We build welding power sources and sell complete welding stations to beam, tank and ship panel shops. We need a submerged arc welding carriage that drives itself along a straight joint and lays the weld with two wires in one pass. Today these shops make two passes with single-wire tractors.

The carriage runs on our level runway, 300 mm wide, beside the joint. The joint lies level with the runway or up to 150 mm below it, and wanders. The arcs must follow it without an operator steering. The carriage must stand unaided wherever the arcs are set, with wire and flux full or empty. One person must be able to push it back to the start by hand.

It works indoors, through a whole shift, in flux dust. Welding current must not pass through the frame or bearings. One button must stop every motor.

| Item | Target or limit |
|---|---|
| Volume | 120 a year |
| Cost to build | under €9,000 |
| Mass, empty | 170 kg at most |
| Size | 730 mm along the joint, 1,500 mm high at most |
| Travel speed | adjustable to at least 1.2 m/min |
| Wires | two, 4.0 to 6.4 mm, each fed at 3.5 m/min or more |
| Current | 800 A per wire; each welding cable hangs 5 kg on its head and ends in an M12 lug |
| Arc spacing | adjustable, 35 to 60 mm |
| Powered movement of the arcs | at least 250 mm in height and 350 mm across, at 120 mm/min or more |
| Wire coils | two of 25 kg, 300 mm bore, up to 100 mm wide |
| Flux carried | at least 10 litres |
| Supply | 110 V AC from the power source |

---

**Reaching out from a narrow runway**

The runway decides most of this machine. The wheels have 300 mm to stand on, yet the arcs work well outside it and must move 350 mm across. Two coils, 15 kg of flux and 10 kg of cable come and go. So I treat balance as the main problem and strength as the second.

Steering the carriage along the joint would swing the arcs sideways with every correction, and the runway leaves no room for it. I let the carriage run straight and correct at the arcs, with a powered lift and a powered cross movement driven by a probe ahead of the weld.

For the cross movement I weigh a short slide at the end of a fixed boom against a boom that runs through a saddle. The end slide hangs its rails, screw and 3.2 kg gearmotor beyond the runway all the time. With the through boom the saddle stays at the column, and the boom's tail balances part of the heads. I put the column 238 mm to the far side of the chassis middle, as a counterweight to wires 608 mm out on the other side. The column carries the reels too.

Column and boom are the same 88.9 mm square tube with 6.35 mm wall, each with two size 20 rails, a 20 x 5 ball screw and the same 90 W worm gearmotor. One layout for both axes serves the cost aim: housings, cheeks, yokes and brackets repeat. The rail grooves are milled after welding, so weld distortion doesn't reach the rails.

I size both axes for 200 kg, more than the whole empty machine. A rack with a 40 mm pinion would need 1,960 N x 0.02 m = 39 N m, and the gearmotor gives 12. The screw needs 1,960 x 0.005 / (2π x 0.9) = 1.7 N m. At 30 rpm it moves 150 mm/min. The worm holds the load without a brake. The drive's current limit caps the thrust at about 4 kN. At a contact angle of 40° that counts as 0.26 x 4 = 1.0 kN against the 4.4 kN static rating of one thrust bearing.

Even with 70 kg counted right at the wires, 0.96 m from the column, the moment is 660 N m. The guide blocks stand 160 mm apart in pairs, so that moment puts 660 / 0.16 / 2 = 2.1 kN on each, against 17.8 kN rated.

**Rolling, and being pushed**

The wheels are 100 mm across and bear out to 137.5 mm from the middle. Rubber treads would grip better, but 1 mm of squash on one side leans the carriage 1/252 rad, or 0.2°, and I have little lean to give away. Hard phenolic treads bear to their edge and keep welding current out of the axles.

A 100 W worm gearmotor turns at 7.2 rpm. Through 24 and 36 teeth that gives 7.2 x 24/36 x π x 0.1 = 1.5 m/min. The drive is rated 23 N m at the axle, or 460 N at the treads. Rolling 267 kg at 3 % takes about 80 N, which leaves the rest for dragging cables. A roller chain drives the second axle, so grip doesn't depend on which axle carries the load. Jack screws tension the chain and set the axles parallel.

A worm can't be pushed backwards, so the pinion slides 14 mm out of a 12 mm wide gear by a lever on the platform. Pointed tooth ends let it re-enter anywhere. They leave only about 6 mm of full common face, so I harden those teeth.

**Two wires, two live heads**

From 2,000 rpm to the feed roll I need 80:1. Spur gears alone would take three stages of 4.3. A 2:1 spur pair and a 40:1 worm do it in two, and the 50 mm roll then feeds 25 x π x 0.05 = 3.9 m/min. After losses I count on 19 N m, or 760 N at the roll's edge as long as the roll grips. The hardest wire to move is 6.4 mm: at 500 MPa yield its plastic moment is 500 x 6.4³ / 6 = 21.8 N m, and unbending it from a 150 mm coil radius takes 21.8 / 0.15 = 145 N. The straightener bends it more than once. The spring presses this wire on the roll with 840 x 102/52 = 1,650 N, so at a friction of 0.15 the smooth roll slips at about 250 N, before the motor gives its 760. The pull through straightener and tip has to be worked out against that; if it is too much, the roll needs a knurl or a stronger spring.

The roll sits on a phenolic hub, driven through squares, and the wire guides clamp on a phenolic ring. The gearcase and motor therefore stay dead while roll, guides and contact tube are live. A phenolic sleeve with a 2 mm wall covers the contact tube's top end, under the socket screws too, so that the tube can't feed current into the guides.

The heads face each other so that the wires come close. The far wire hangs upright; the near head leans up to 15° about its motor's axis. At full lean the arcs are 28 mm apart at runway level, and a setting screw moves the far head another 45 mm away. Hand trims of 100 mm across and 75 mm in height line up the near wire.

The gearcase could be milled, but its envelope of 158 x 173 x 105 mm is 7.7 kg of aluminium. At 240 a year a sand casting pattern pays, and drafted walls cost me nothing. Both heads use the same case, and the same guide bracket turned over. The reel spiders and fingers are cast too. Cabinets, hopper and deck are laser cut and bent, since press tools don't pay at this volume. Most of the rest is sawn, turned or milled from stock.

**Supply, cables and dust**

The 110 V supply feeds a 90 V DC rail. The drives' limits add up to 3 x 2.1 + 2 x 0.5 = 7.3 A, within the 7.5 A rectifier. That leaves 0.2 A, or 18 W, for the boards, the 3 W contactor coil, probe, lamps and display. The red button latches and drops the contactor that feeds every drive. Feed cables leave by plugs under the cabinet. The cables to the boom hang in loops long enough for both strokes. Ball and roller bearings are sealed or sit behind seals, the guide blocks have wipers and the rail holes are capped.

**Putting it together**

Chassis first, then column, boom, heads, reels, hopper and cabinets. The saddle cheeks go on the guide blocks before the saddle plate ties them, so they take the span the rails give. For service, the cabinet door swings open with its panel, and each gearcase opens by two round covers.

**Check against the brief**

- *Mass:* missed. I estimate 192 kg against 170; the steel column and boom are the price of stiffness. A lighter column balances less, so I ask the buyer whether a little over 192 kg will do.
- *Size:* missed. Along the joint it is about 762 mm, from toggle levers to jack screw heads. The cabinet already backs onto the lift motor; will that length do as well? The height is met: it parks at 1,440 mm, and a reel arm passing upright reaches 1,496. Reel posts 35 mm longer would take that to 1,531.
- *Runway:* the width is met, with 276 mm over the wheels. Staying on it is to be tested: there are 12 mm to spare on each side and no guide. It needs a guide rail on the runway, low enough to pass under the travel drive, with phenolic rollers to follow it.
- *Standing unaided:* not met safely, and the weakest point. I estimate a margin of 1.7° with the boom fully in, full coils and no flux, and 1.8° fully out with flux, cables and no coils. With the horizontal trim out as well it is 0.8°. I would like 10°. With the boom fully in, about 39 N at a reel's hub is enough to tip it. The ends of the cross stroke are for level runways only, and coils are changed with the boom near its middle. Hooks, insulated from the frame so that they don't bridge the treads, must hold the carriage to the guide rail's head; their load has to be worked out and tested, and the buyer must accept the rail.
- *Travel:* met, 1.5 m/min. *Pushing by hand:* to be tested for effort; the clutch frees the wheels.
- *Wire:* met for speed, 3.9 m/min; the grip on 6.4 mm wire isn't shown yet; each wire size has its own tip.
- *800 A, the 5 kg cables and a full shift:* to be tested for heat and sag, and for the grip of the phenolic sleeves on hot contact tubes. The lugs take M12.
- *Arc spacing:* met, 28 to 73 mm.
- *Powered movement:* met, 300 and 400 mm at 150 mm/min.
- *Joint height:* met for reach; the far tip goes from 108 mm above the runway to 192 below. Missed for safe movement: with the lift at the bottom, the boom in and the vertical trim down too, the near feed motor runs 38 mm into the platform. Nothing on the machine prevents that combination, so the lift must stop higher, with 300 - 250 = 50 mm to spare, and the vertical trim sooner. Both stops have to be worked out together with the probe. As set, with the lift at 0, it ends 34 mm above the runway and the far tip 33, so the tip would meet the work first. With 30 mm of wire out of the tip, the probe must be set down to 33 - 30 = 3 mm, and then needs the lift 3 + 150 = 153 mm down to touch the lowest joint.
- *Following the joint, and flux dust:* to be tested; the ball screws run uncovered, and need bellows or covers against the flux.
- *Coils:* met; the studs span 292 mm for the 300 mm bore, with 102 mm free between ribs and fingers. *Flux:* met, 10.4 litres below the sieve and 11.9 to the brim.
- *Insulation:* met by layout for frame, axles, gearcases and rolls; to be proved on each machine. The ball bearings of the pressure and straightener rolls sit between guides and live wire. With a bare contact tube in the guide bracket they could carry a small share of the current; the sleeve breaks that path.
- *Supply:* met for the drives, from 110 V AC. The controls' draw has to be added up against the 18 W left; if it is more, the rectifier must be larger. *Stop:* met, by a latching emergency stop with a 40 mm mushroom head. A plain button in the same 22 mm hole is easier to miss.
- *Cost:* not costed; parts and labour have to be priced against the €9,000 before release. The shared axis parts, common heads and castings serve it.
- *Volume:* 120 a year suits these processes.

I have yet to put the guide rail's rollers and hooks, the screw covers, and the lift and trim stops, into the model that follows. They and the rail hold up its release, and so do the buyer's answers on mass, length and rail.

design.py (build123d, millimetres) builds the pieces and their assembly, and ends with product, the parts list, where each made piece names the folder of its shop programs. Its other words: bodies: what moves as one, the first standing still; joins: how the copies of a body hold; joints: a tree, each at 0 in the pose drawn; couples: gears, screws, belts and cables; followers: pushed along until they touch; rolls: how it runs on the floor; springs: their two ends; cables: drawn only; order: each copy with the way it comes from, and how far; show: about six seconds of the product at work; along: threaded on before the wire is fixed; carries: the load of its use; yearly: how many are made in a year; spec: the ratings, loads, sizes and flows of such a product; drives: what moves each axis; tools: tool points with their payload. Part 1 of 6:

FILE: design.py
"""Tandem submerged arc welding carriage with a powered cross slide. x runs along the boom, y along the travel, z up."""
from functools import cache
from math import acos, asin, atan2, cos, degrees, hypot, pi, radians, sin, tan

from build123d import *


# ---- Stock and standards
S12, S15, S19, S23, S30 = 1.21, 1.52, 1.9, 2.28, 3.04  # sheet gauges
P5, P6, P10, P13, P16, P19, P25, P32, P38 = 4.76, 6.35, 9.53, 12.7, 15.88, 19.05, 25.4, 31.75, 38.1  # plate and bar
ROD, ROD_HOLE = 19.05, 19.2  # reel posts, hopper post and hopper rod
POST_WALL, FLUX_WALL, HOPPER_TUBE = 3, 2, dict(d=28.575, wall=4.6)  # tubes
PITCH = {3: 0.5, 4: 0.7, 5: 0.8, 6: 1, 8: 1.25, 10: 1.5, 12: 1.75, 14: 2}  # ISO 261
CORE = {3: 2.5, 4: 3.3, 5: 4.2, 6: 5, 8: 6.8, 10: 8.5, 12: 10.2, 14: 12}
CLEAR = {3: 3.4, 4: 4.5, 5: 5.5, 6: 6.6, 8: 9, 10: 11, 12: 13.5}  # ISO 273
CLINCH = {3: 4.2, 4: 5.4}  # holes for self-clinching nuts
KEYWAY = {4: (2.5, 1.8), 5: (3, 2.3), 6: (3.5, 2.8)}  # DIN 6885: depth in the shaft and in the hub
BEARINGS = {"6001": (12, 28, 8), "6002": (15, 32, 9), "6004": (20, 42, 12), "6200": (10, 30, 9), "7202": (15, 35, 11)}  # all sealed on both sides
EDGE, DRAFT, SHEET_R = 0.5, 2, 1.6  # lead-in chamfer, draft of sand castings, bend radius of thin sheet
MIDDLE = [(0, 0)]


def grid(u, v, at=(0, 0)):
    """The corners of a rectangle, or the ends of a line if one side is 0."""
    return [(at[0] + a, at[1] + b) for a in sorted({-u / 2, u / 2}) for b in sorted({-v / 2, v / 2})]


def polar(r, angle, at=(0, 0)):
    return at[0] + r * cos(radians(angle)), at[1] + r * sin(radians(angle))


def ring_of(r, count, start=0):
    return [polar(r, start + 360 * k / count) for k in range(count)]


# ---- Chassis and travel drive
DECK_W, DECK_FRONT, DECK_REAR, DECK_TOP, DECK_R = 290, -270, 335, 150, 6
SKIRT_Z, FENDER_Z, SKIRT_Y = 22, 108, -140
WHEEL_D, WHEEL_W, RIM_D, WHEEL_X = 100, 24, 88, 114
CHAIN_PITCH, CHAIN_LINKS, SPROCKET_TEETH, CHAIN_X = 9.525, 128, 19, 77  # ISO 606 06B-1
CHAIN_R = CHAIN_PITCH / 2 / sin(pi / SPROCKET_TEETH)
WHEELBASE = (CHAIN_LINKS - SPROCKET_TEETH) / 2 * CHAIN_PITCH
AXLE_Y, AXLE_Z, AXLE_D, JOURNAL = (-258, -258 + WHEELBASE), WHEEL_D / 2, 25.4, 20
BLOCK_X, BLOCK_NOSE, BLOCK_SCREWS, CHAIN_TAKE_UP = 88, 40, (16, 42), (-1, 5)  # axle blocks
BLOCK_MID, HUB_X, HUB_FLOOR = BLOCK_X + P19 / 2, BLOCK_X + BEARINGS["6004"][2], 126
WHEEL_BORE, WHEEL_PLAY = 19, 0.11  # H8/d9; the bearing passes over this seat
AXLE_KEY, WHEEL_KEY = (55, 45), (114, 20)  # middle and length of each key
NOSE_W, NOSE_TOP, ARM_SCREWS_Z, ARM_FOOT = 216, 128, (30, 99), 14
NOSE_Y, NOSE_SCREW = AXLE_Y[0] - BLOCK_NOSE - S30, (0, 85)
HANDLE, HANDLE_D, HANDLE_PILOT = (-380, 75), 25.4, 18
TRAVEL_M, AXLE_TEETH, PINION_TEETH, MESH_ANGLE, GEAR_X, GEAR_W = 2, 36, 24, 10, 27, 12
PINION = polar(TRAVEL_M * (AXLE_TEETH + PINION_TEETH) / 2, MESH_ANGLE, (AXLE_Y[0], AXLE_Z))
HANGER_X, HANGER_SCREWS = 10, (-20, 20)
POINT_W, POINT_ANGLE = 6.8, 60  # V cuts bring the entering tooth ends of both clutch gears to a point
POINT_DEPTH = POINT_W / 2 / tan(radians(POINT_ANGLE / 2))
CLUTCH_THROW, CLUTCH_GROOVE, CLUTCH_LENGTH, CLUTCH_SHAFT, SHIFT_PIN = 14, 8.3, 25, 15, 8
CLUTCH_AT = (GEAR_X + GEAR_W + CLUTCH_GROOVE / 2 + CLUTCH_THROW / 2, -105)
CRANK_R, CRANK_Z = hypot(CLUTCH_THROW / 2, PINION[0] - CLUTCH_AT[1]), 95
CRANK_ANGLE = degrees(atan2(CLUTCH_THROW / 2, CLUTCH_AT[1] - PINION[0]))
LEVER_L, LEVER_Z, LEVER_SEAT, LEVER_ANGLE, CLUTCH_FLANGE, CLUTCH_BUSH_D = 105, 7, 9, 63, 3, 22
LEVER_TURN, WAVE_GAP = LEVER_ANGLE + CRANK_ANGLE, 1.9  # the wave washer is 1.2 thick and stands 2.5 high when free
DECK_GROMMET = (-108, -183)
SLEEPER_Y, SLEEPER_L, PLATFORM_BOLTS_X = (-35, 140), 260, (-115, 33)
PLATFORM_X, PLATFORM_Y, PLATFORM_Z, PLATFORM_HOLE = (-315, 155), (-170, 190), DECK_TOP + P25, (101, -38)
SPARE_HOLES = [(-303, -74), (-303, 69)]
PLATFORM_TOP = PLATFORM_Z + P13
PLATFORM_BOLTS = [(x, y) for x in PLATFORM_BOLTS_X for y in SLEEPER_Y]
DECK_SCREWS = [(s * BLOCK_MID, y + way * d) for y, way in zip(AXLE_Y, (1, -1)) for s in (-1, 1) for d in BLOCK_SCREWS]
DECK_HANGER_SCREWS = [(HANGER_X + P16 / 2, PINION[0] + d) for d in HANGER_SCREWS]
ARM_SCREWS = [(s * BLOCK_MID, z) for s in (-1, 1) for z in ARM_SCREWS_Z]
JACK_SCREWS = ARM_SCREWS[1::2]  # they draw the rear axle back, to tension the chain and set the axles parallel

# ---- Cross slide. Both axes share one layout: the tube runs along z, rails on its x faces, the ball screw on -y.
TUBE, TUBE_WALL, TUBE_R, SEATS = 88.9, 6.35, 9.5, 87  # SEATS: over the floors of the two rail grooves
COLUMN_AT, COLUMN_TOP, FOOT, FOOT_BOLTS = (-238, -46), 949, ((-54, 77), (-98, 98)), grid(104, 164, (11, 0))
SADDLE, SADDLE_Z, BOOM_Z, BOOM_X = 260, 621, 612, (-596, 396)
LIFT, CROSS = (-225, 75), (-290, 110)  # up and outward; the cross stroke lies where the loaded carriage has the same margin against tipping at both ends
PLATE_LIFT = -25  # a second place for the lower limit switch, for running on the work itself: the tips stop above the wheels' plane
STROKES, RAIL_ENDS = (LIFT, (-CROSS[1], -CROSS[0])), ((-396, 204), (-341, 419))  # the saddle's stroke along each tube, and the rails, which run on past it
RAIL_W, RAIL_H, RAIL_PITCH, GUIDE_H, GUIDE_L, GUIDE_AT, GUIDE_HOLES = 20, 17.5, 60, 30, 77.5, 80, (32, 36)  # size 20 profile rail
RAIL_ROOM = 0.3  # each rail is pushed against the wall of its groove that lies toward the saddle plate, and has this room at the other
CHEEK_X, CHEEK_Y, CHEEK_SCREWS, SINK = SEATS / 2 + GUIDE_H, (-48, 53.6), (-121, -106, 106, 121), 5  # each pair of cheeks is screwed on outside the other pair
CHEEK_MID = CHEEK_X + P16 / 2
BOOM_Y = COLUMN_AT[1] + 2 * CHEEK_Y[1] + P16
SCREW_AT, LEAD, NUT_Z, NUT_SCREWS = (20, -92), 5, -130, [polar(23.5, side + turn) for side in (0, 180) for turn in (-45, 0, 45)]  # 20 x 5 ball screw, DIN 69051 flange
YOKE_BAR, YOKE_SCREWS = 20, (7, 21)
DRIVE_SCREWS, HOUSING_D, HOUSING_L, HOUSING_LIP, SUPPORT_L, SUPPORT_LIP = grid(46, 46), 76, 36, 6, 12, 2.5
BRACKET_T, PILOT_D, PILOT_L, GEARHEAD_PILOT, THRUST_W = 14, 44, 3, BEARINGS["7202"][1], BEARINGS["7202"][2]
DRIVE_GAP, SCREW_RUNOUT, SCREW_KEY_Z = 82, 153, 49
BUFFER_D, BUFFER_H, BUMPER_H, BUFFER_STUD, BUFFER_SPACERS = 20, 20, 25, 10, (45, 15)
BUFFER_AT, FOOT_BUFFER = (-17, -59), (0, CHEEK_Y[1] + P16 / 2)  # yoke and saddle plate meet the buffers end on
SWITCH_Y, SWITCH_Z, SWITCH_H, SWITCH_SCREWS = (11, 31), (-24, -4), 16, grid(0, 10, (24, -14))  # z = 0 is the end of the stroke
PLUNGER_AT, OVERTRAVEL, PLUNGER_TRAVEL = (11, 16), 2, 5
FLANGE, FLANGE_SCREWS = (100, 180), [(y, z) for y in (-30, 30) for z in (-62, 62)]
BUMPER_AT = (-18, 26)

# ---- Reels
CLAMP_Z, CLAMP_L, CLAMP_H, CLAMP_SCREWS, CLAMP_FLOOR, CLAMP_SET_Z = 835, 190, 95, [*grid(44, 64), *grid(44, 0)], 10, (24, 52)
POST_Y, POST_BEND, POST_R, HUB_OFFSET, HUB_Z, POST_SWIVEL = 75, 38, 50, 86, 1211, (5, 0)
POST_X = COLUMN_AT[0] - TUBE / 2 - P13 - P38 / 2
POST_RISE = HUB_Z - CLAMP_Z - CLAMP_FLOOR
POST_KNEE, POST_OVER = POST_RISE - HUB_OFFSET / tan(radians(POST_BEND)), 18
POST_PATH = [(0, 0), (0, POST_KNEE), polar(POST_OVER, 90 - POST_BEND, (HUB_OFFSET, POST_RISE))]
SPINDLE_OUT, SPINDLE_D, REEL_ANGLES = (80, 145), 16, (50, 38)  # the hopper passes between the two reels
ARM_R, ARM_TIP, ARM_ROOT, ARM_T, REEL_HUB, REEL_BORE, REEL_BOSS = 266, 19, 22, 8, 100, 24, 20
STUD_R, STUD_D, FINGER_Z, FINGER_L, FINGER_BOSS, BUSH_T = 130, 31.75, 116, 143, 22, 4  # for coils of 300 bore, 100 wide
SPINDLE_END = REEL_HUB + BUSH_T + 14
DRAG_SPRING = dict(wire=2.5, outer=22, active_coils=3, free_length=22, fitted_length=18)

# ---- Hopper
STAND_X, HOPPER_POST, HOPPER_POST_Z, HOPPER_POST_R, ROD_Z = 208, 270, (773, 1265), 45, 1166
HOPPER_POST_PATH = [(STAND_X - HOPPER_POST - 16, 0), (0, 0), (0, HOPPER_POST_Z[1] - HOPPER_POST_Z[0])]
SLEEVE_D, SLEEVE_L, HOPPER_SWING, ROD_X, HOPPER_OUT = 36, 60, -9.5, (-184, 275), 159
ROD_OFFSET = -SLEEVE_D - S30
HOPPER_W, HOPPER_D, HOPPER_Z, FLARE, NECK_W, NECK_Z = 192, 222, (-153, 44), (25, 33), 26, -267  # 12 litres to the brim; heights from the rod
NECK_L, VALVE_L, SIEVE_LAP = 8, 36, 5
VALVE_BORE, VALVE_SEAT = 15, 23  # the plug covers both ports when shut

# ---- Head carrier and trims
CARRIER_X = BOOM_X[1] + P13
TRIM_Y, TRIM_Z, BARREL_X, BARREL_Z = -135, 630, 501, 600
KNUCKLE_OFFSET = 35  # the cross trim passes behind the lift motor
CROSS_Y = TRIM_Y + KNUCKLE_OFFSET
GAP, GAP_ANGLE = (-45, 45), -5  # the far head slides along the travel; it closes up once the near head stands steeper
HANGER_W, HANGER_GROOVE, SETTER_X, LUG_SCREWS = 56, 4, 33, (-22, 22)
TRIM_ACROSS, TRIM_UP = (-5, 95), (-55, 20)
BARREL_D, BARREL_L, BARREL_DEPTH, RAM_D, KEY_Z, RAM_IN = 55, 182, 149, 36, 31, 143
TRIM_BLOCK, TRIM_BLOCK_L, TRIM_SCREWS, KNUCKLE_ARM, KNUCKLE_Z = 76, 56, grid(50, 50), 55, 12
KEY_W, KEY_L, KEYWAY_DEPTH, KEY_FLANGE, KEY_SCREWS = 8, 16, 4, 4, (-13, 13)
RAM_BUSH_D, RAM_BUSH_OUT, KNUCKLE_STUD = 42, 15, 65
SPIGOT_D, SPIGOT_L, TRIM_NUT_D, TRIM_NUT_L, NUT_GROOVE_D, COLLAR_L = 24, 19, 22, 22, 19, 20
COLLAR_Z, KNOB_PIN = BARREL_L + 0.3, 8
FAR_Y, FAR_Z, NEAR_Z, ELECTRODE_ANGLE, FEED_X = 197, 478, 483, 15, 580
RING_TOP, RING_SCREWS, RING_STOP, RING_SEAT, RING_LUG = 74, (-13, 13), (60, 50), 100, 66
HANGER_Z, CARRIER_END = FAR_Z + RING_TOP + P32 / 2, FAR_Y + GAP[1] + HANGER_W / 2 + 12
FAR_SCREWS = grid(32, 0, (FAR_Y, HANGER_Z))

# ---- Feed head. The feed shaft lies along y at the origin, the motor points to -x, the wire runs down at +x.
WORM_M, WHEEL_TEETH, WORM_D, WORM_L, WORM_Z = 1.5, 40, 18, 30, -39.2  # single start
WORM_ANGLE = degrees(atan2(WORM_M, WORM_D))
WORM_LEAD = pi * WORM_M / cos(radians(WORM_ANGLE))
THROAT_R, THROAT_FLAT, THROAT_EDGE, WHEEL_RIM = WORM_D / 2 + WORM_M, 2.75, 5, 0.8  # the wheel's teeth wrap round the worm
WHEEL_R, WHEEL_BACKLASH, NIPPLE_X = WHEEL_TEETH * WORM_LEAD / pi / 2, 0.12, -12
SPUR_M, MOTOR_TEETH, SPUR_TEETH, SPUR_X, SPUR_W = 1, 17, 34, -78, 10
MOTOR_Z = WORM_Z - SPUR_M * (MOTOR_TEETH + SPUR_TEETH) / 2
DRUM_D, DRUM_Y, CHAMBER_D, COVER_SCREWS, CASE_X, CASE_FLANGE, CASE_STOCK = 108, 34, 76, ring_of(46, 6), (-90, 68), 105, 3.5
WORM_SEATS, CAP_SCREWS, ADAPTER_SCREWS, MOTOR_SCREWS = 44, ring_of(19.5, 4, 45), grid(78, 40), ring_of(33, 4, 45)
FLANGE_BACK, ADAPTER_L, MOTOR_D, MOTOR_L, PINION_PIN = -79, 25.6, 105, 168, -85
RING_X = CASE_X[0] - P25
CONE_Y, COVER_T, INSULATOR_Y, INSULATOR_SCREWS, TILT, TILT_STOP_R = 20, 8, (54, 70), ring_of(31, 3), 45, 45
SEAL_Y, SEAL_GROOVE, CUP_Y, SHIM_T = (26, 29.3), 72, CONE_Y + 15.25, 0.5  # O-rings 72 x 2.5; a shim sets the taper bearings
CAP_SEAL_Z, CAP_GROOVE = -4, 25.6  # O-ring 25 x 1.5
WIRE_X, WIRE_Y, ROLL_D, ROLL_W, ROLL_HUB_Y = 27.6, 86, 50, 14, (70, 93)  # the guides lie midway between the axes of 4.0 and 6.4 wire
SHAFT_SQUARE, SQUARE_PLAY, ROLL_SQUARE, ROLL_CORNER, HUB_CAP_T = 15, 0.15, 26, 5, 6  # squares carry the torque through the insulating hub
GROUND_D, GROUND_SEATS = JOURNAL + 0.02, [(-CONE_Y - 14, -CONE_Y), (-10, ROLL_HUB_Y[0])]  # m6
SOCKET_Z, SOCKET_X, SOCKET_HALF, SOCKET_FLOOR, SOCKET_SCREWS = (39, 84), (5, 50), 16, 44, (64, 76)
CONTACT_D, CONTACT_WALL, CONTACT_L, SOCKET_D, CONTACT_OUT = 20.637, 6.35, (428, 406), 20.7, (12, 0)
TUBE_SLEEVE_L, TUBE_SLEEVE_T = 48, 2  # it insulates the contact tube's top end from the socket
HOLDER_L, HOLDER_FLATS, HOLDER_COLLAR, TIP_L, TIP_FLATS = 38, 17, 8, 22, 13
HOLDER_MOUTH, TIP_MOUTH = 8.5, 7.5  # entry cones for the wire, each wider than the bore above it
LUG_Z, LUG_BOLT, LUG_CLAMP, LUG_PAD = (-170, -148), -52, 21, 18
ARM_PIVOT, ARM_SWING, ARM_BACK, SPRING_X, STUD_Z, ROLL_BORE = (63, -52), 6.5, 76, 64, 50, BEARINGS["6001"][1] - 0.02
FORK_W, FORK_PLAY, PRESSURE_PIN, PIN_SEAT, SLEEVE_TIGHT = ROLL_W + 1, 0.3, 10, 9.97, 0.01  # the pressure roll's bearing sits on a sleeve (k5) in the arm's fork
STUD_L = 105  # the knob stays on its thread until the spring is slack
PRESSURE_SPRING = dict(wire=4, outer=24, active_coils=6, free_length=54, fitted_length=49)  # 1,050 N on 4.0 wire, 1,650 N on 6.4
STRAIGHT_GAP, STRAIGHT_ROLLS, MIDDLE_ROLL, LEVER_PIVOT = 20, [(10, 124), (10, 180)], (44, 152), (58, 118)
BASE_Z, BASE_BOLTS, BAR_X, BAR_BOLTS, ADJUST_Z, LEVER_BACK = (86, 106), grid(26, 0, (WIRE_X, 96)), (70, 108), [(78, 164), (78, 186)], 175, 62
BAR_TANG, SCREW_FLATS, SCREW_HEAD, GROOVED_D, GROOVE_ROOT = 86, 11, 10, 32, 29.4
STRAIGHT_BOLTS = [*BASE_BOLTS, *STRAIGHT_ROLLS, LEVER_PIVOT, *BAR_BOLTS]
FLUX_Z, FLUX_AT, FLUX_TUBE_Z, PROBE_ARM_X = 184, (-13, 31), (55, 230), -38
PROBE_Y, PROBE_DROP, PROBE_LEAN, ROD_PITCH, PROBE_ROD, PROBE_HOLE = 92, 24, 25, 13, 9.525, 9.6

# ---- Control box and tracker; panel places are x and z from the middle of each face
BOX_AT, BOX_W, BOX_H, BOX_D, LID_D = (-80, -390, 570), 450, 350, 168, 30
BOX_POST, BOX_POST_AT, POST_BOLT_Z, POST_LEG_Z = 50.8, (-145, -234), 122, 72
BOX_BOLTS = grid(170, 40, (-45, 124))
PANEL, PANEL_SCREWS = (432, 332), [*grid(418, 318), (59, 159), (-68, -159)]
METERS, METER_D, METER_BODY, METER_STUDS = [(-156, 97), (-52, 97), (52, 97), (156, 97), (156, -85)], 98, 66, grid(0, 78)
KNOBS, BUTTONS = [(-143, 2), (-52, 2), (156, 2), (80, -122)], [(23, 2), (80, 2)]
TICK_R, TICK_W, TICK_DEPTH, TICK_ANGLES = (17, 21), 0.3, 0.3, range(-45, 226, 27)  # the scale round each knob
INCH_BUTTONS, LAMP = [(x, -59) for x in (-118, -52, 23, 80)], (-174, -62)
TOGGLES = [(x, -122) for x in (-174, -137, -98, -59, -20, 27)]
LATCH_Z, HINGE_Z, LEAF_SCREWS = (-150, 150), (-110, 110), (-10, 10)
BOX_PLUGS, BOX_GLANDS, BOX_SOCKET, SIDE_GLAND = [(-78, 62), (-14, 62)], [(45, 62)], (100, -95), (120, 120)
PLATE_Y, DRIVE_BOARDS, SEQUENCE_BOARD = 158, [(x, 96) for x in (-130, -10, 110)], (-130, -14)
BOARD, BOARD_HOLES, STANDOFF, BOARD_T = (110, 100), grid(100, 90), 8, 1.6
TRANSFORMER_AT, STRIP_AT, CONTACTOR_AT, FUSES, DOOR_SWING = (105, -50), (-80, -100), (-15, -20), [(100, -20), (100, 15)], 172
TRANSFORMER_FEET, CONTACTOR_FEET, STRIP_WAYS, INLET_D = grid(96, 84), grid(58, 0), 20, 30
STRIP_FEET = grid(10 * STRIP_WAYS + 10, 0)
PLATE_EARTHS, BODY_EARTH, LID_EARTH, PANEL_EARTH, TRACKER_EARTH = [(178, -125), (140, -125)], (60, -150), (16, -160), (160, -143), (100, 208)
LOOM_TIES, TIE_H, FITTING_T, BAIL_PIVOT = [(60, 50), (16, -40)], 12, 1.5, (12, 7)
PORTS = [(x, y) for y in (-43, 43) for x in range(-36, 37, 18)]  # plug-in terminals J1 to J10 of each board
TRACKER_AT, TRACKER_W, TRACKER_H, TRACKER_D, TRACKER_FEET = (-81, -380, 819), 324, 110, 230, grid(260, 96, (0, 88))
SHELL_SCREWS, GUARD_X, GUARD_H, GUARD_OUT, GUARD_D, GUARD_R = grid(0, 56), 146, 84, 26, 7.938, 12
GUARD_PATH = [(-GUARD_H / 2, 0), (-GUARD_H / 2, GUARD_OUT), (GUARD_H / 2, GUARD_OUT), (GUARD_H / 2, 0)]
DISPLAY, DISPLAY_AT, SELECTOR, TRACKER_LAMP = (70, 38), (-2, 18), (-71, -4), (-118, 21)
TRACKER_TOGGLES, PROBE_SOCKET, JOG_BUTTONS = [(-118, -28), (-23, -28)], (15, -28), [polar(26, a, (95, -2)) for a in (0, 90, 180, 270)]
TRACKER_BOARDS, TRACKER_GLANDS = [(-62, 135), (62, 135)], [(x, 10) for x in (-125, -90, -55, -20, 15, 125)]

# ---- Features
ADD, CUT = Mode.ADD, Mode.SUBTRACT
WAY = {"+X": (1, 0, 0), "-X": (-1, 0, 0), "+Y": (0, 1, 0), "-Y": (0, -1, 0), "+Z": (0, 0, 1), "-Z": (0, 0, -1)}


def spot(axis, point, level):
    """A point (y, z), (x, z) or (x, y) on the plane across that axis."""
    u, v = point
    return {"X": (level, u, v), "Y": (u, level, v), "Z": (u, v, level)}[axis]


def frame(at, z, x=None):
    return Location(Plane(at, x_dir=WAY[x or ("+Z" if z[1] == "X" else "+X")], z_dir=WAY[z]))


def facing(way, points, level, x=None):
    """Places on one face, each with its z along way."""
    return [frame(spot(way[1], point, level), way, x) for point in points]


def outline(*corners):
    """A closed sketch. A corner's third number rounds it, or chamfers it if negative."""
    with BuildSketch(mode=Mode.PRIVATE) as sketch:
        with BuildLine():
            ends = []
            for before, corner, after in zip(corners[-1:] + corners[:-1], corners, corners[1:] + corners[:1]):
                here, size = Vector(corner[:2]), corner[2] if len(corner) > 2 else 0
                back, on = (Vector(before[:2]) - here).normalized(), (Vector(after[:2]) - here).normalized()
                half = radians(back.get_angle(on)) / 2
                run = size / tan(half) if size > 0 else -size
                ends.append((here + back * run, here + on * run))
                if size > 0:
                    ThreePointArc(ends[-1][0], here + (back + on).normalized() * (size / sin(half) - size), ends[-1][1])
                elif size < 0:
                    Line(*ends[-1])
            for (_, start), (end, _) in zip(ends, ends[1:] + ends[:1]):
                if (end - start).length > 1e-6:
                    Line(start, end)
        make_face()
    return sketch.sketch


def oblong(us, vs, r=0):
    return outline((us[0], vs[0], r), (us[1], vs[0], r), (us[1], vs[1], r), (us[0], vs[1], r))


def centred(u, v, r=0, at=(0, 0)):
    return oblong((at[0] - u / 2, at[0] + u / 2), (at[1] - v / 2, at[1] + v / 2), r)


def link(a, ra, b, rb):
    """Two circles and their tangents: a slot, or a lever."""
    line, spread = degrees(atan2(b[1] - a[1], b[0] - a[0])), degrees(acos((ra - rb) / hypot(b[0] - a[0], b[1] - a[1])))
    with BuildSketch(mode=Mode.PRIVATE) as sketch:
        with BuildLine():
            ThreePointArc(polar(ra, line + spread, a), polar(ra, line + 180, a), polar(ra, line - spread, a))
            Line(polar(ra, line - spread, a), polar(rb, line - spread, b))
            ThreePointArc(polar(rb, line - spread, b), polar(rb, line, b), polar(rb, line + spread, b))
            Line(polar(rb, line + spread, b), polar(ra, line + spread, a))
        make_face()
    return sketch.sketch


def arc_slot(r, start, sweep, width):
    with BuildSketch(mode=Mode.PRIVATE) as sketch:
        with BuildLine():
            for side, angle in ((-1, start), (1, start + sweep)):
                ThreePointArc(*(polar(r + side * width / 2, start + sweep * k / 2) for k in range(3)))
                ThreePointArc(*(polar(width / 2, angle + side * turn, polar(r, angle)) for turn in (0, 90, 180)))
        make_face()
    return sketch.sketch


def folded(points, t, r):
    """The section of a bent sheet: points along one face, the metal on their left, r inside each bend."""
    ways = [(Vector(b) - Vector(a)).normalized() for a, b in zip(points, points[1:])]
    near, far = [], []
    for point, before, after in zip(points, ways[:1] + ways, ways + ways[-1:]):
        turn, mean = before.cross(after).Z, (before + after).normalized()
        other = Vector(point) + Vector(-mean.Y, mean.X) * (t / mean.dot(after))
        near.append((*point, 0 if abs(turn) < 1e-9 else r + t * (turn > 0)))
        far.append((other.X, other.Y, 0 if abs(turn) < 1e-9 else r + t * (turn < 0)))
    return outline(*near, *far[::-1])


def prism(sketch, axis, start, end, mode=ADD, taper=0):
    plane = {"X": Plane.YZ.offset(start), "Y": Plane.XZ.offset(-start), "Z": Plane.XY.offset(start)}[axis]
    face, way = (plane * sketch).face(), Vector(WAY[("+" if end > start else "-") + axis])
    extrude(face if face.normal_at().dot(way) > 0 else -face, amount=abs(end - start), taper=taper, mode=mode)


def block(xs, ys, zs, mode=ADD):
    with Locations((sum(xs) / 2, sum(ys) / 2, sum(zs) / 2)):
        Box(abs(xs[1] - xs[0]), abs(ys[1] - ys[0]), abs(zs[1] - zs[0]), mode=mode)


def revolved(*corners):
    """A solid about z from corners (radius, z)."""
    with BuildPart(mode=Mode.PRIVATE) as solid:
        revolve((Plane.XZ * outline(*corners)).face(), Axis.Z)
    return solid.part


def along(solid, axis, points, start, end, mode):
    with Locations(*facing(("+" if end > start else "-") + axis, points, start)):
        add(solid, mode=mode)


def boss(d, axis, points, start, end, mode=ADD):
    along(Solid.make_cylinder(d / 2, abs(end - start)), axis, points, start, end, mode)


def hole(d, axis, points, start, end):
    boss(d, axis, points, start, end, CUT)


def seat(d, axis, points, start, end, lead=EDGE):
    """A bore with a lead-in."""
    r, depth = d / 2, abs(end - start)
    along(revolved((0, 0), (r + lead, 0), (r, lead), (r, depth), (0, depth)), axis, points, start, end, CUT)


def blind(d, axis, points, start, end):
    """A drilled hole that ends in the drill's point."""
    r, depth = d / 2, abs(end - start)
    along(revolved((0, 0), (r, 0), (r, depth), (0, depth + 0.6 * r)), axis, points, start, end, CUT)


def tapped(d, axis, points, start, end):
    """A blind thread, drilled three pitches deeper."""
    r, core, depth = d / 2, CORE[d] / 2, abs(end - start)
    floor = depth + 3 * PITCH[d]
    along(revolved((0, 0), (r, 0), (r, depth), (core, depth), (core, floor), (0, floor + 0.6 * core)), axis, points, start, end, CUT)


def countersunk(d, axis, points, start, end):
    """A clearance hole for an ISO 10642 screw."""
    head, r, depth = 1.12 * d, CLEAR[d] / 2, abs(end - start)
    along(revolved((0, 0), (head, 0), (r, head - r), (r, depth), (0, depth)), axis, points, start, end, CUT)


def turned(start, outside, inside=(), edge=EDGE):
    """A round piece about z from steps (diameter, z at which it ends), its outer corners chamfered."""
    def run(steps):
        levels = [start, *(z for _, z in steps)]
        return [(d / 2, z) for (d, _), *ends in zip(steps, levels, levels[1:]) for z in ends]
    points = run(outside) + run(inside or [(0, outside[-1][1])])[::-1]
    corners = []
    for a, b, c in zip(points[-1:] + points[:-1], points, points[1:] + points[:1]):
        into, out = Vector(b) - Vector(a), Vector(c) - Vector(b)
        corners.append((*b, -edge if b[0] and into.cross(out).Z > 0 and min(into.length, out.length) > 2.4 * edge else 0))
    add(revolved(*corners))


def relief(d):
    """Diameter and width of the groove at the end of a thread."""
    return d - 1.6 * PITCH[d], 2 * PITCH[d]


def spanner_flats(across, start, end, count=2):
    with PolarLocations(0, count):
        block((across / 2, across), (-across, across), (start, end), CUT)


def shaft_keyway(d, width, middle, length):
    prism(link((0, middle - (length - width) / 2), width / 2, (0, middle + (length - width) / 2), width / 2), "X", d / 2 - KEYWAY[width][0], d, CUT)


def hub_keyway(d, width, start, end):
    block((0, d / 2 + KEYWAY[width][1]), (-width / 2, width / 2), (start, end), CUT)


def gear(m, teeth, backlash, shift=0):
    """Involute teeth, 20 degrees, the first on +x; shift: how much further out the hob stands, with the tips cut back."""
    pitch, base = m * teeth / 2, m * teeth / 2 * cos(radians(20))
    root, tip, roll = pitch + shift - 1.25 * m, pitch + 0.7 * shift + m, lambda r: tan(acos(base / r)) - acos(base / r)
    half = lambda r: degrees((pi * m / 2 - backlash + 2 * shift * tan(radians(20))) / (2 * pitch) + roll(pitch) - roll(max(r, base)))
    radii = (max(root, base), pitch + 0.85 * shift, tip)
    with BuildSketch(mode=Mode.PRIVATE) as sketch:
        with BuildLine():
            for angle in (360 * k / teeth for k in range(teeth)):
                for side in (-1, 1):
                    ThreePointArc(*(polar(r, angle + side * half(r)) for r in radii))
                    if root < base:
                        Line(polar(root, angle + side * half(root)), polar(base, angle + side * half(base)))
                ThreePointArc(*(polar(tip, angle + k * half(tip)) for k in (-1, 0, 1)))
                ThreePointArc(polar(root, angle + half(root)), polar(root, angle + 180 / teeth), polar(root, angle + 360 / teeth - half(root)))
        make_face()
    return sketch.sketch


def tray(us, vs, axis, level, rims, t, r):
    """A sheet on the plane at level with four flanges; rims: where those at us[0], us[1], vs[0] and vs[1] end."""
    way, knee = 1 if rims[0] > level else -1, r + t
    u_axis, v_axis = [a for a in "XYZ" if a != axis]
    for (a, b), ends, run, span, across in ((us, rims[:2], v_axis, vs, u_axis), (vs, rims[2:], u_axis, us, v_axis)):
        points = [(a, ends[0]), (a, level), (b, level), (b, ends[1])][::way]
        prism(folded(points if across < axis else [p[::-1] for p in points[::-1]], t, r), run, span[0] + knee, span[1] - knee)
        short = t + 0.2 if across == v_axis else 0  # one pair of flanges closes each corner
        for side, end in zip(((a, a + t), (b - t, b)), ends):
            sizes = {across: side, run: (span[0] + short, span[1] - short), axis: (level + way * (knee + t), end)}
            block(sizes["X"], sizes["Y"], sizes["Z"])


def bent_rod(d, points, r):
    """A rod through points in the x-z plane."""
    with BuildLine(Plane.XZ, mode=Mode.PRIVATE) as path:
        FilletPolyline(*points, radius=r)
    start, way = Vector(points[0][0], 0, points[0][1]), Vector(points[1][0] - points[0][0], 0, points[1][1] - points[0][1])
    sweep(Face(Wire.make_circle(d / 2, Plane(start, z_dir=way))), path.wire())


# ---- Chassis
def make_deck():
    half = DECK_W / 2
    with BuildPart() as deck:
        tray((-half, half), (DECK_FRONT, DECK_REAR), "Z", DECK_TOP, (SKIRT_Z, SKIRT_Z, FENDER_Z, SKIRT_Z), P5, DECK_R)
        prism(outline((DECK_FRONT - 1, 0), (SKIRT_Y, 0), (SKIRT_Y, FENDER_Z, 40), (DECK_FRONT - 1, FENDER_Z)), "X", -half, half, CUT)  # wheel arches
        hole(CLEAR[8], "Z", DECK_SCREWS[:4] + DECK_HANGER_SCREWS, DECK_TOP, DECK_TOP - P5)
        for x, y in DECK_SCREWS[4:]:  # the rear axle slides to tension the chain
            prism(link((x, y + CHAIN_TAKE_UP[0]), CLEAR[8] / 2, (x, y + CHAIN_TAKE_UP[1]), CLEAR[8] / 2), "Z", DECK_TOP, DECK_TOP - P5, CUT)
        hole(CLEAR[8], "Y", JACK_SCREWS, DECK_REAR, DECK_REAR - P5)
        hole(CLUTCH_BUSH_D + 3, "Z", [CLUTCH_AT], DECK_TOP, DECK_TOP - P5)
        hole(14, "Z", [DECK_GROMMET], DECK_TOP, DECK_TOP - P5)
        hole(CLEAR[8], "X", [(BOX_POST_AT[1], POST_BOLT_Z)], -half, P5 - half)
    return deck.part


def make_sleeper():
    with BuildPart() as sleeper:
        block((-SLEEPER_L / 2, SLEEPER_L / 2), (-P25 / 2, P25 / 2), (0, P25))
        hole(10, "Z", [(x, 0) for x in PLATFORM_BOLTS_X], P25, 0)
    return sleeper.part


def make_platform():
    with BuildPart() as platform:
        prism(oblong(PLATFORM_X, PLATFORM_Y, 5), "Z", 0, P13)
        hole(CLEAR[10], "Z", PLATFORM_BOLTS + SPARE_HOLES, 0, P13)
        hole(17, "Z", [PLATFORM_HOLE], 0, P13)
        hole(12, "Z", [(COLUMN_AT[0] + x, COLUMN_AT[1] + y) for x, y in FOOT_BOLTS], 0, P13)
        hole(CLUTCH_BUSH_D, "Z", [CLUTCH_AT], 0, P13)
    return platform.part


def axle_block(side):
    top, (_, outside, width) = DECK_TOP - P5 - AXLE_Z, BEARINGS["6004"]
    step, low = FENDER_Z - AXLE_Z - 1, SKIRT_Z - AXLE_Z
    with BuildPart() as bearer:
        prism(outline((-BLOCK_NOSE, low), (32, low, 20), (32, 34, 20), (54, 60, 20), (54, top), (2, top), (2, step, 7), (-BLOCK_NOSE, step)), "X", 0, side * P19)
        seat(outside, "X", MIDDLE, 0, side * width)
        hole(36, "X", MIDDLE, 0, side * P19)
        tapped(8, "Z", [(side * P19 / 2, y) for y in BLOCK_SCREWS], top, top - 22)
        for z, depth in zip(ARM_SCREWS_Z, (16, 22)):
            tapped(8, "Y", [(side * P19 / 2, z - AXLE_Z)], -BLOCK_NOSE, depth - BLOCK_NOSE)
    return bearer.part


def make_right_axle_block():
    return axle_block(1)


def make_left_axle_block():
    return axle_block(-1)


def make_axle():
    end, step, nose = HUB_FLOOR - 0.5, HUB_X - 0.3, WHEEL_BORE - WHEEL_PLAY
    with BuildPart() as axle:
        turned(-end, [(nose, -step), (JOURNAL, -BLOCK_X), (AXLE_D, BLOCK_X), (JOURNAL, step), (nose, end)])
        shaft_keyway(AXLE_D, 6, *AXLE_KEY)
        for side in (-1, 1):
            shaft_keyway(WHEEL_BORE, 6, side * WHEEL_KEY[0], WHEEL_KEY[1])
            tapped(8, "Z", MIDDLE, side * end, side * (end - 20))
    return axle.part


def make_wheel():
    rim = WHEEL_X - HUB_X
    with BuildPart() as wheel:
        turned(0, [(27, rim), (RIM_D, rim + WHEEL_W)], [(WHEEL_BORE, HUB_FLOOR - HUB_X), (44, rim + WHEEL_W)])
        hub_keyway(WHEEL_BORE, 6, 0, HUB_FLOOR - HUB_X)
    return wheel.part


def make_tread():
    """Hard, so that it bears out to its edge and doesn't let the carriage lean; it also insulates the carriage from the work."""
    with BuildPart() as tread:
        turned(0, [(WHEEL_D, WHEEL_W)], [(RIM_D + 0.1, WHEEL_W)])
    return tread.part


def pointed_ends(teeth, face, inward):
    """A pointed cutter runs into each tooth space of a clutch gear."""
    inner, tip, half = TRAVEL_M * (teeth / 2 - 1), face + inward * POINT_DEPTH, POINT_W / 2
    with BuildPart(mode=Mode.PRIVATE) as cut:
        prism(outline((-half, face), (half, face), (0, tip)), "X", inner, inner + 3 * TRAVEL_M)
        with Locations((inner, 0)):
            add(revolved((0, face), (half, face), (0, tip)))
    with PolarLocations(0, teeth, 180 / teeth):
        add(cut.part, mode=CUT)


def make_axle_gear():
    with BuildPart() as wheel:
        prism(gear(TRAVEL_M, AXLE_TEETH, 0.15), "Z", 0, GEAR_W)
        pointed_ends(AXLE_TEETH, GEAR_W, -1)
        turned(0, [(46, GEAR_W + 14)])
        hole(AXLE_D + 0.03, "Z", MIDDLE, 0, GEAR_W + 14)
        hub_keyway(AXLE_D, 6, 0, GEAR_W + 14)
        hole(6, "Y", [(0, GEAR_W + 7)], 23, 0)
    return wheel.part


def make_clutch_pinion():
    with BuildPart() as pinion:
        prism(gear(TRAVEL_M, PINION_TEETH, 0.15), "Z", 0, GEAR_W)
        pointed_ends(PINION_TEETH, 0, 1)
        turned(0, [(28, GEAR_W + CLUTCH_GROOVE), (40, CLUTCH_LENGTH)])
        hole(CLUTCH_SHAFT, "Z", MIDDLE, 0, CLUTCH_LENGTH)
        hub_keyway(CLUTCH_SHAFT, 5, 0, CLUTCH_LENGTH)
    return pinion.part


def make_motor_hanger():
    top = DECK_TOP - P5 - PINION[1]
    with BuildPart() as hanger:
        prism(outline((-34, -34, 10), (34, -34, 10), (34, top), (-34, top)), "X", 0, P16)
        seat(GEARHEAD_PILOT + 0.1, "X", MIDDLE, 0, P16)
        countersunk(6, "X", DRIVE_SCREWS, P16, 0)
        tapped(8, "Z", [(P16 / 2, y) for y in HANGER_SCREWS], top, top - 22)
    return hanger.part


def make_clutch_bush():
    low = CRANK_Z + P13 + WAVE_GAP - PLATFORM_TOP  # a wave washer lies under it
    with BuildPart() as bush:
        turned(low, [(CLUTCH_BUSH_D - 1, -P13), (CLUTCH_BUSH_D + 0.05, 0), (31, CLUTCH_FLANGE)], [(12, CLUTCH_FLANGE)])
    return bush.part


def make_clutch_shaft():
    low = CRANK_Z - PLATFORM_TOP - CLUTCH_FLANGE
    with BuildPart() as shaft:
        turned(low, [(11.88, 0), (25, 2 * LEVER_Z)], edge=0.4)
        hole(4, "X", [(0, low + P13 / 2)], -6, 6)
        with Locations(Location((0, 0, LEVER_Z), (0, 0, LEVER_TURN))):
            Cylinder(LEVER_SEAT / 2, 26, rotation=(0, 90, 0), mode=CUT)
    return shaft.part


def make_clutch_lever():
    with BuildPart() as lever:
        turned(-12, [(LEVER_SEAT + 0.05, 12.6), (9.525, LEVER_L)])  # the pressed end is knurled
    return lever.part


def make_clutch_crank():
    with BuildPart() as crank:
        prism(link((0, 0), 12, (0, -CRANK_R), 9), "Z", 0, P13)
        hole(12, "Z", MIDDLE, 0, P13)
        hole(SHIFT_PIN - 0.04, "Z", [(0, -CRANK_R)], 0, P13)
        hole(4, "X", [(0, P13 / 2)], -13, 13)
    return crank.part


def make_nose():
    with BuildPart() as nose:
        prism(folded([(DECK_FRONT - 0.5 - NOSE_Y, NOSE_TOP), (0, NOSE_TOP), (0, SKIRT_Z - 2)], S30, 4), "X", -NOSE_W / 2, NOSE_W / 2)
        hole(CLEAR[8], "Y", ARM_SCREWS, 0, S30)
        hole(4, "Y", [NOSE_SCREW], 0, S30)
    return nose.part


def make_handle_arm():
    y, z, low, high = HANDLE[0] - NOSE_Y, HANDLE[1], SKIRT_Z - 2, ARM_SCREWS_Z[1] + 9
    with BuildPart() as arm:
        prism(outline((0, low), (0, high), (-ARM_FOOT, high, 3), (-ARM_FOOT, z + 10, 7), (y, z + 10), (y, z - 12), (-ARM_FOOT, z - 30, 7), (-ARM_FOOT, low, 3)), "X", -P19 / 2, P19 / 2)
        boss(36, "X", [(y, z)], -P19 / 2, P19 / 2)
        fillet([e for e in arm.edges().filter_by(Axis.X) if y < e.center().Y < y + 18], 7)
        hole(HANDLE_PILOT, "X", [(y, z)], -P19 / 2, P19 / 2)
        hole(CLEAR[8], "Y", [(0, level) for level in ARM_SCREWS_Z], -ARM_FOOT, 0)
    return arm.part


def make_handle_bar():
    end = BLOCK_X + P19 - 0.5
    with BuildPart() as bar:
        turned(-end, [(HANDLE_PILOT - 0.05, -BLOCK_X), (HANDLE_D, BLOCK_X), (HANDLE_PILOT - 0.05, end)])
        for side in (-1, 1):
            tapped(8, "Z", MIDDLE, side * end, side * (end - 16))
    return bar.part


# ---- Column, saddle and boom
def block_ends(k):
    """How far the guide blocks come along the column (0) or the boom (1)."""
    return STROKES[k][0] - GUIDE_AT - GUIDE_L / 2, STROKES[k][1] + GUIDE_AT + GUIDE_L / 2


def rail_holes(k):
    low, high = RAIL_ENDS[k]
    count = int((high - low - 14) // RAIL_PITCH) + 1
    return [(0, (low + high) / 2 + RAIL_PITCH * (n - (count - 1) / 2)) for n in range(count)]


def slide_tube(low, high, k):
    """Square tube with a groove for each rail, milled after welding; the limit switches stand beside one rail."""
    side, (start, end), half = 1 - 2 * k, RAIL_ENDS[k], RAIL_W / 2
    prism(centred(TUBE, TUBE, TUBE_R), "Z", low, high)
    prism(centred(TUBE - 2 * TUBE_WALL, TUBE - 2 * TUBE_WALL, TUBE_R - TUBE_WALL), "Z", low, high, CUT)
    for face in (-1, 1):
        prism(oblong((-half - RAIL_ROOM, half), (start - 7, end + 7), 7), "X", face * SEATS / 2, face * TUBE, CUT)
    hole(5, "X", rail_holes(k), -TUBE, TUBE)
    hole(4, "X", [(side * way * y, end + way * z) for end, way in zip(block_ends(k), (1, -1)) for y, z in SWITCH_SCREWS], side * TUBE, 0)


def make_column():
    with BuildPart() as column:
        slide_tube(PLATFORM_TOP + P13 - SADDLE_Z, COLUMN_TOP - P6 - SADDLE_Z, 0)
        hole(4, "X", [(y, PLATE_LIFT - GUIDE_AT - GUIDE_L / 2 + z) for y, z in SWITCH_SCREWS], TUBE, 0)
        hole(6, "X", [(y, CLAMP_Z + CLAMP_H / 2 - SADDLE_Z + z) for y, z in CLAMP_SCREWS], -TUBE, 0)
    return column.part


def make_boom():
    with BuildPart() as boom:
        slide_tube(BOOM_X[0] + P6 - COLUMN_AT[0], BOOM_X[1] - COLUMN_AT[0], 1)
    return boom.part


def foot_blank(stock=0):
    """stock stands on the sole, which is faced after welding."""
    with BuildPart() as foot:
        prism(oblong(*FOOT, 6), "Z", -stock, P13)
        hole(30, "Z", MIDDLE, -stock, P13)  # vent
    return foot.part


def make_column_foot():
    with BuildPart() as foot:
        add(foot_blank())
        hole(CLEAR[12], "Z", FOOT_BOLTS, 0, P13)
        hole(6, "Z", [FOOT_BUFFER], 0, P13)
    return foot.part


def make_column_cap():
    with BuildPart() as cap:
        prism(centred(SEATS - 1, SEATS - 1, TUBE_R - 1), "Z", 0, P6)
    return cap.part


def make_boom_cap():
    with BuildPart() as cap:
        add(make_column_cap())
        hole(6, "Z", [BUMPER_AT[::-1]], 0, P6)
    return cap.part


def flange_blank(stock=0):
    """stock stands on the outer face, which is faced after welding."""
    with BuildPart() as flange:
        prism(centred(*FLANGE, 6), "X", 0, P13 + stock)
        hole(30, "X", MIDDLE, 0, P13 + stock)  # vent
    return flange.part


def make_boom_flange():
    with BuildPart() as flange:
        add(flange_blank())
        hole(10, "X", FLANGE_SCREWS, 0, P13)
    return flange.part


def bracket_blank(t=BRACKET_T):
    (x, y), face, half = SCREW_AT, -TUBE / 2, 34
    with BuildPart() as bracket:
        prism(outline((-half, face), (-half, face - 16, 10), (x - half, y + 10, 10), (x - half, y - half, 8), (x + half, y - half, 8), (x + half, y + half, 8), (half, face - 6, 5), (half, face)), "Z", -t / 2, t / 2)
        prism(link(SCREW_AT, 12, (x, y - 2 * half), 12), "Z", -t, t, CUT)  # the screw comes in from the side
    return bracket.part


def make_screw_bracket():
    """Faced and bored after welding, from the rail grooves."""
    (x, y), t = SCREW_AT, BRACKET_T
    with BuildPart() as bracket:
        add(bracket_blank())
        hole(PILOT_D, "Z", [SCREW_AT], -t, t)
        hole(CLEAR[6], "Z", [(x + u, y + v) for u, v in DRIVE_SCREWS], -t, t)
        hole(6, "Z", [BUFFER_AT], -t, t)
    return bracket.part


def make_thrust_housing():
    with BuildPart() as housing:
        turned(-PILOT_L, [(PILOT_D - 0.04, 0), (HOUSING_D, HOUSING_L)], [(29, HOUSING_LIP), (BEARINGS["7202"][1], HOUSING_L)])
        hole(CLEAR[6], "Z", DRIVE_SCREWS, 0, HOUSING_L)
    return housing.part


def make_bearing_sleeve():
    length = HOUSING_L - HOUSING_LIP - 2 * THRUST_W - 2  # the gearmotor's pilot fills the last 2
    with BuildPart() as sleeve:
        turned(0, [(BEARINGS["7202"][1] - 0.1, length)], [(29, length)])
    return sleeve.part


def make_support_housing():
    """The outer ring floats 0.5 off the lip, for the screw to grow."""
    with BuildPart() as housing:
        turned(-PILOT_L, [(PILOT_D - 0.04, 0), (HOUSING_D, SUPPORT_L)], [(27, SUPPORT_LIP), (BEARINGS["6002"][1], SUPPORT_L)])
        hole(6, "Z", DRIVE_SCREWS, 0, SUPPORT_L)
    return housing.part


def cheek_screws(across, shift=0):
    return [(side * CHEEK_MID, z) if across == "X" else (z, side * CHEEK_MID + shift) for side in (-1, 1) for z in CHEEK_SCREWS]


def make_saddle_plate():
    with BuildPart() as plate:
        prism(centred(SADDLE, SADDLE, 6), "Y", 0, P16)
        hole(CLEAR[8], "Y", cheek_screws("X") + cheek_screws("Z", BOOM_Z - SADDLE_Z), 0, P16)
    return plate.part


def guide_holes():
    return [point for z in (-GUIDE_AT, GUIDE_AT) for point in grid(*GUIDE_HOLES, (0, z))]


def make_saddle_cheek():
    with BuildPart() as cheek:
        block((0, P16), CHEEK_Y, (-SADDLE / 2, SADDLE / 2))
        hole(CLEAR[5], "X", guide_holes(), 0, P16)
        hole(10, "X", guide_holes(), P16, P16 - SINK)
        tapped(8, "Y", [(P16 / 2, z) for z in CHEEK_SCREWS], CHEEK_Y[1], CHEEK_Y[1] - 17)
        tapped(6, "Y", [(P16 / 2, side * (NUT_Z + z)) for side in (-1, 1) for z in YOKE_SCREWS], CHEEK_Y[0], CHEEK_Y[0] + 17)
    return cheek.part


def make_nut_yoke():
    (x, y), face, half, top = SCREW_AT, CHEEK_Y[0], CHEEK_X + P16, sum(YOKE_SCREWS) / 2
    back = face - YOKE_BAR
    with BuildPart() as yoke:
        prism(outline((-half, face), (-half, back, 3), (x - 50, back, 20), (x - 28, y - 28, 22), (x + 28, y - 28, 22), (x + 42, back, 10), (half, back, 3), (half, face)), "Z", -top, top)
        hole(36.1, "Z", [SCREW_AT], -top, top)
        hole(6, "Z", [(x + u, y + v) for u, v in NUT_SCREWS], -top, top)
        hole(CLEAR[6], "Y", [(side * CHEEK_MID, z - top) for side in (-1, 1) for z in YOKE_SCREWS], back, face)
    return yoke.part


# ---- Reels
def make_clamp_packer():
    with BuildPart() as packer:
        prism(centred(CLAMP_L, CLAMP_H, 3), "X", 0, P13)
        hole(CLEAR[6], "X", CLAMP_SCREWS, 0, P13)
    return packer.part


def make_post_clamp():
    with BuildPart() as clamp:
        block((-P38 / 2, P38 / 2), (-CLAMP_L / 2, CLAMP_L / 2), (-CLAMP_H / 2, CLAMP_H / 2))
        blind(ROD_HOLE, "Z", grid(0, 2 * POST_Y), CLAMP_H / 2, CLAMP_FLOOR - CLAMP_H / 2)
        hole(8, "X", [(y, z - CLAMP_H / 2) for y in (-POST_Y, POST_Y) for z in CLAMP_SET_Z], -P38 / 2, 0)
        hole(CLEAR[6], "X", CLAMP_SCREWS, -P38 / 2, P38 / 2)
        hole(11, "X", CLAMP_SCREWS, -P38 / 2, 8 - P38 / 2)
    return clamp.part


def make_reel_post():
    with BuildPart() as post:
        bent_rod(ROD, POST_PATH, POST_R)
    return post.part


def reel_spindle(out):
    neck, end = relief(12), SPINDLE_END
    with BuildPart() as spindle:
        turned(-out - 20, [(P32, -BUSH_T), (SPINDLE_D - 0.2, end), (neck[0], end + neck[1]), (12, end + 24)])
        hole(ROD_HOLE, "X", [(0, -out)], -P32, P32)
    return spindle.part

def make_front_spindle():
    return reel_spindle(SPINDLE_OUT[0])


def make_rear_spindle():
    return reel_spindle(SPINDLE_OUT[1])


def rib(start, end, width):
    """A drafted rib whose crest falls from start to end, each (x, height)."""
    foot, fall = width / 2 + start[1] * tan(radians(3 * DRAFT)), Vector(end[0] - start[0], 0, end[1] - start[1])
    section = outline((-foot, 0), (foot, 0), (width / 2, start[1], width / 2.5), (-width / 2, start[1], width / 2.5))
    add(Solid.extrude((Plane.YZ.offset(start[0]) * section).face(), fall).split(Plane.XY))


def cone(d, height, foot=0):
    """A drafted boss, d across at its top."""
    spread = d / 2 + height * tan(radians(DRAFT))
    return revolved((0, 0), *([(spread + 3 * foot, 0), (spread + 2.9 * foot, ARM_T + 3, 2), (spread, ARM_T + 3, foot)] if foot else [(spread, 0)]), (d / 2, height), (0, height))


def spider_casting(stock=0):
    with BuildPart() as arm:
        prism(link((0, 0), ARM_ROOT, (ARM_R, 0), ARM_TIP), "Z", 0, ARM_T, taper=5 * DRAFT)
        fillet(arm.edges().group_by(Axis.Z)[-1], 4)
        rib((15, 62), (STUD_R - 8, REEL_BOSS - 5), 7)
        rib((STUD_R + 8, ARM_T + 6), (ARM_R, ARM_T + 3), 7)
        with Locations((STUD_R, 0)):
            add(cone(30, REEL_BOSS + stock))
    with BuildPart() as spider:
        add(cone(46, REEL_HUB + stock, 6))
        with PolarLocations(0, 4):
            add(arm.part)
    return spider.part


def make_reel_spider():
    with BuildPart() as spider:
        add(spider_casting())
        seat(REEL_BORE, "Z", MIDDLE, REEL_HUB, 0)
        hole(CLEAR[10], "Z", ring_of(STUD_R, 4), 0, REEL_BOSS)
    return spider.part


def finger_casting(stock=0):
    with BuildPart() as finger:
        prism(link((0, 0), 16, (FINGER_L, 0), 9.5), "Z", 0, ARM_T, taper=5 * DRAFT)
        fillet(finger.edges().group_by(Axis.Z)[-1], 3.5)
        rib((8, FINGER_BOSS - 3), (FINGER_L - 2, ARM_T + 3), 5)
        add(cone(32, FINGER_BOSS + stock))
    return finger.part


def make_reel_finger():
    with BuildPart() as finger:
        add(finger_casting())
        hole(CLEAR[10], "Z", MIDDLE, 0, FINGER_BOSS)
    return finger.part


def make_reel_stud():
    top = FINGER_Z + FINGER_BOSS
    with BuildPart() as stud:
        turned(-12, [(10, REEL_BOSS), (STUD_D, FINGER_Z), (10, top + 10)])
    return stud.part


def make_reel_bush():
    with BuildPart() as bush:
        turned(-22, [(REEL_BORE + 0.1, 0), (62, BUSH_T)], [(SPINDLE_D, BUSH_T)])  # the drag spring keeps its flange on the hub
    return bush.part


def make_drag_washer():
    with BuildPart() as washer:
        turned(0, [(34, 3)], [(SPINDLE_D + 0.2, 3)])
    return washer.part


def coil(spring):
    with BuildPart() as tube:
        turned(0, [(spring["outer"], spring["fitted_length"])], [(spring["outer"] - 2 * spring["wire"], spring["fitted_length"])], 0)
    return tube.part


def make_drag_spring():
    return coil(DRAG_SPRING)


# ---- Hopper
def make_post_stand():
    rise = HOPPER_POST_Z[0] - BOOM_Z - TUBE / 2
    with BuildPart() as stand:
        block((-P25 / 2, P25 / 2), (-P38 / 2, P38 / 2), (0, rise + 22))
        hole(ROD_HOLE, "X", [(0, rise)], -P38, P38)
        hole(6, "Y", [(0, rise)], -P38, P38)
        hole(8, "Z", MIDDLE, rise + 22, rise)
    return stand.part


def make_hopper_post():
    with BuildPart() as post:
        bent_rod(ROD, HOPPER_POST_PATH, HOPPER_POST_R)
        hole(6, "Y", [(STAND_X - HOPPER_POST, 0)], -ROD, ROD)  # pinned upright
    return post.part


def make_clamp_sleeve():
    with BuildPart() as sleeve:
        add(revolved((ROD_HOLE / 2, -SLEEVE_L / 2, -EDGE), (12.5, -SLEEVE_L / 2), (SLEEVE_D / 2, -18), (SLEEVE_D / 2, 18), (12.5, SLEEVE_L / 2), (ROD_HOLE / 2, SLEEVE_L / 2, -EDGE)))
        hole(8, "X", grid(0, 20), SLEEVE_D, 0)
    return sleeve.part


def make_clamp_web():
    with BuildPart() as web:
        prism(outline(*[(*point, 8) for point in ring_of(36, 4)]), "Y", 0, S30)
    return web.part


def make_hopper_rod():
    with BuildPart() as rod:
        boss(ROD, "X", MIDDLE, *ROD_X)
    return rod.part


def hopper_wall(width, depth):
    """One of four sides, on -y. Its edges meet its neighbours' along the inside corners."""
    half, neck, out, (low, high) = width / 2 - 0.1, NECK_W / 2 - 0.1, depth / 2, HOPPER_Z
    prism(folded([(-NECK_W / 2, NECK_Z), (-out, low), (-out, high), (-out - FLARE[0], high + FLARE[1])], S12, SHEET_R), "X", -half, half)
    funnel, slope = Plane((0, -out, low), (1, 0, 0), (0, NECK_Z - low, NECK_W / 2 - out)), hypot(out - NECK_W / 2, low - NECK_Z)
    flare, rim = Plane((0, -out, high), (1, 0, 0), (0, -FLARE[1], -FLARE[0])), hypot(*FLARE)
    for side in (-1, 1):
        extrude(funnel * outline((side * half, -0.6), (side * neck, -slope), (side * neck, -slope - 1), (side * half, -slope - 1)), amount=2 * S12, both=True, mode=CUT)
        extrude(flare * outline((side * half, 1), (side * (half + FLARE[0] - 0.1), rim), (side * half, rim)), amount=S12, dir=flare.z_dir)
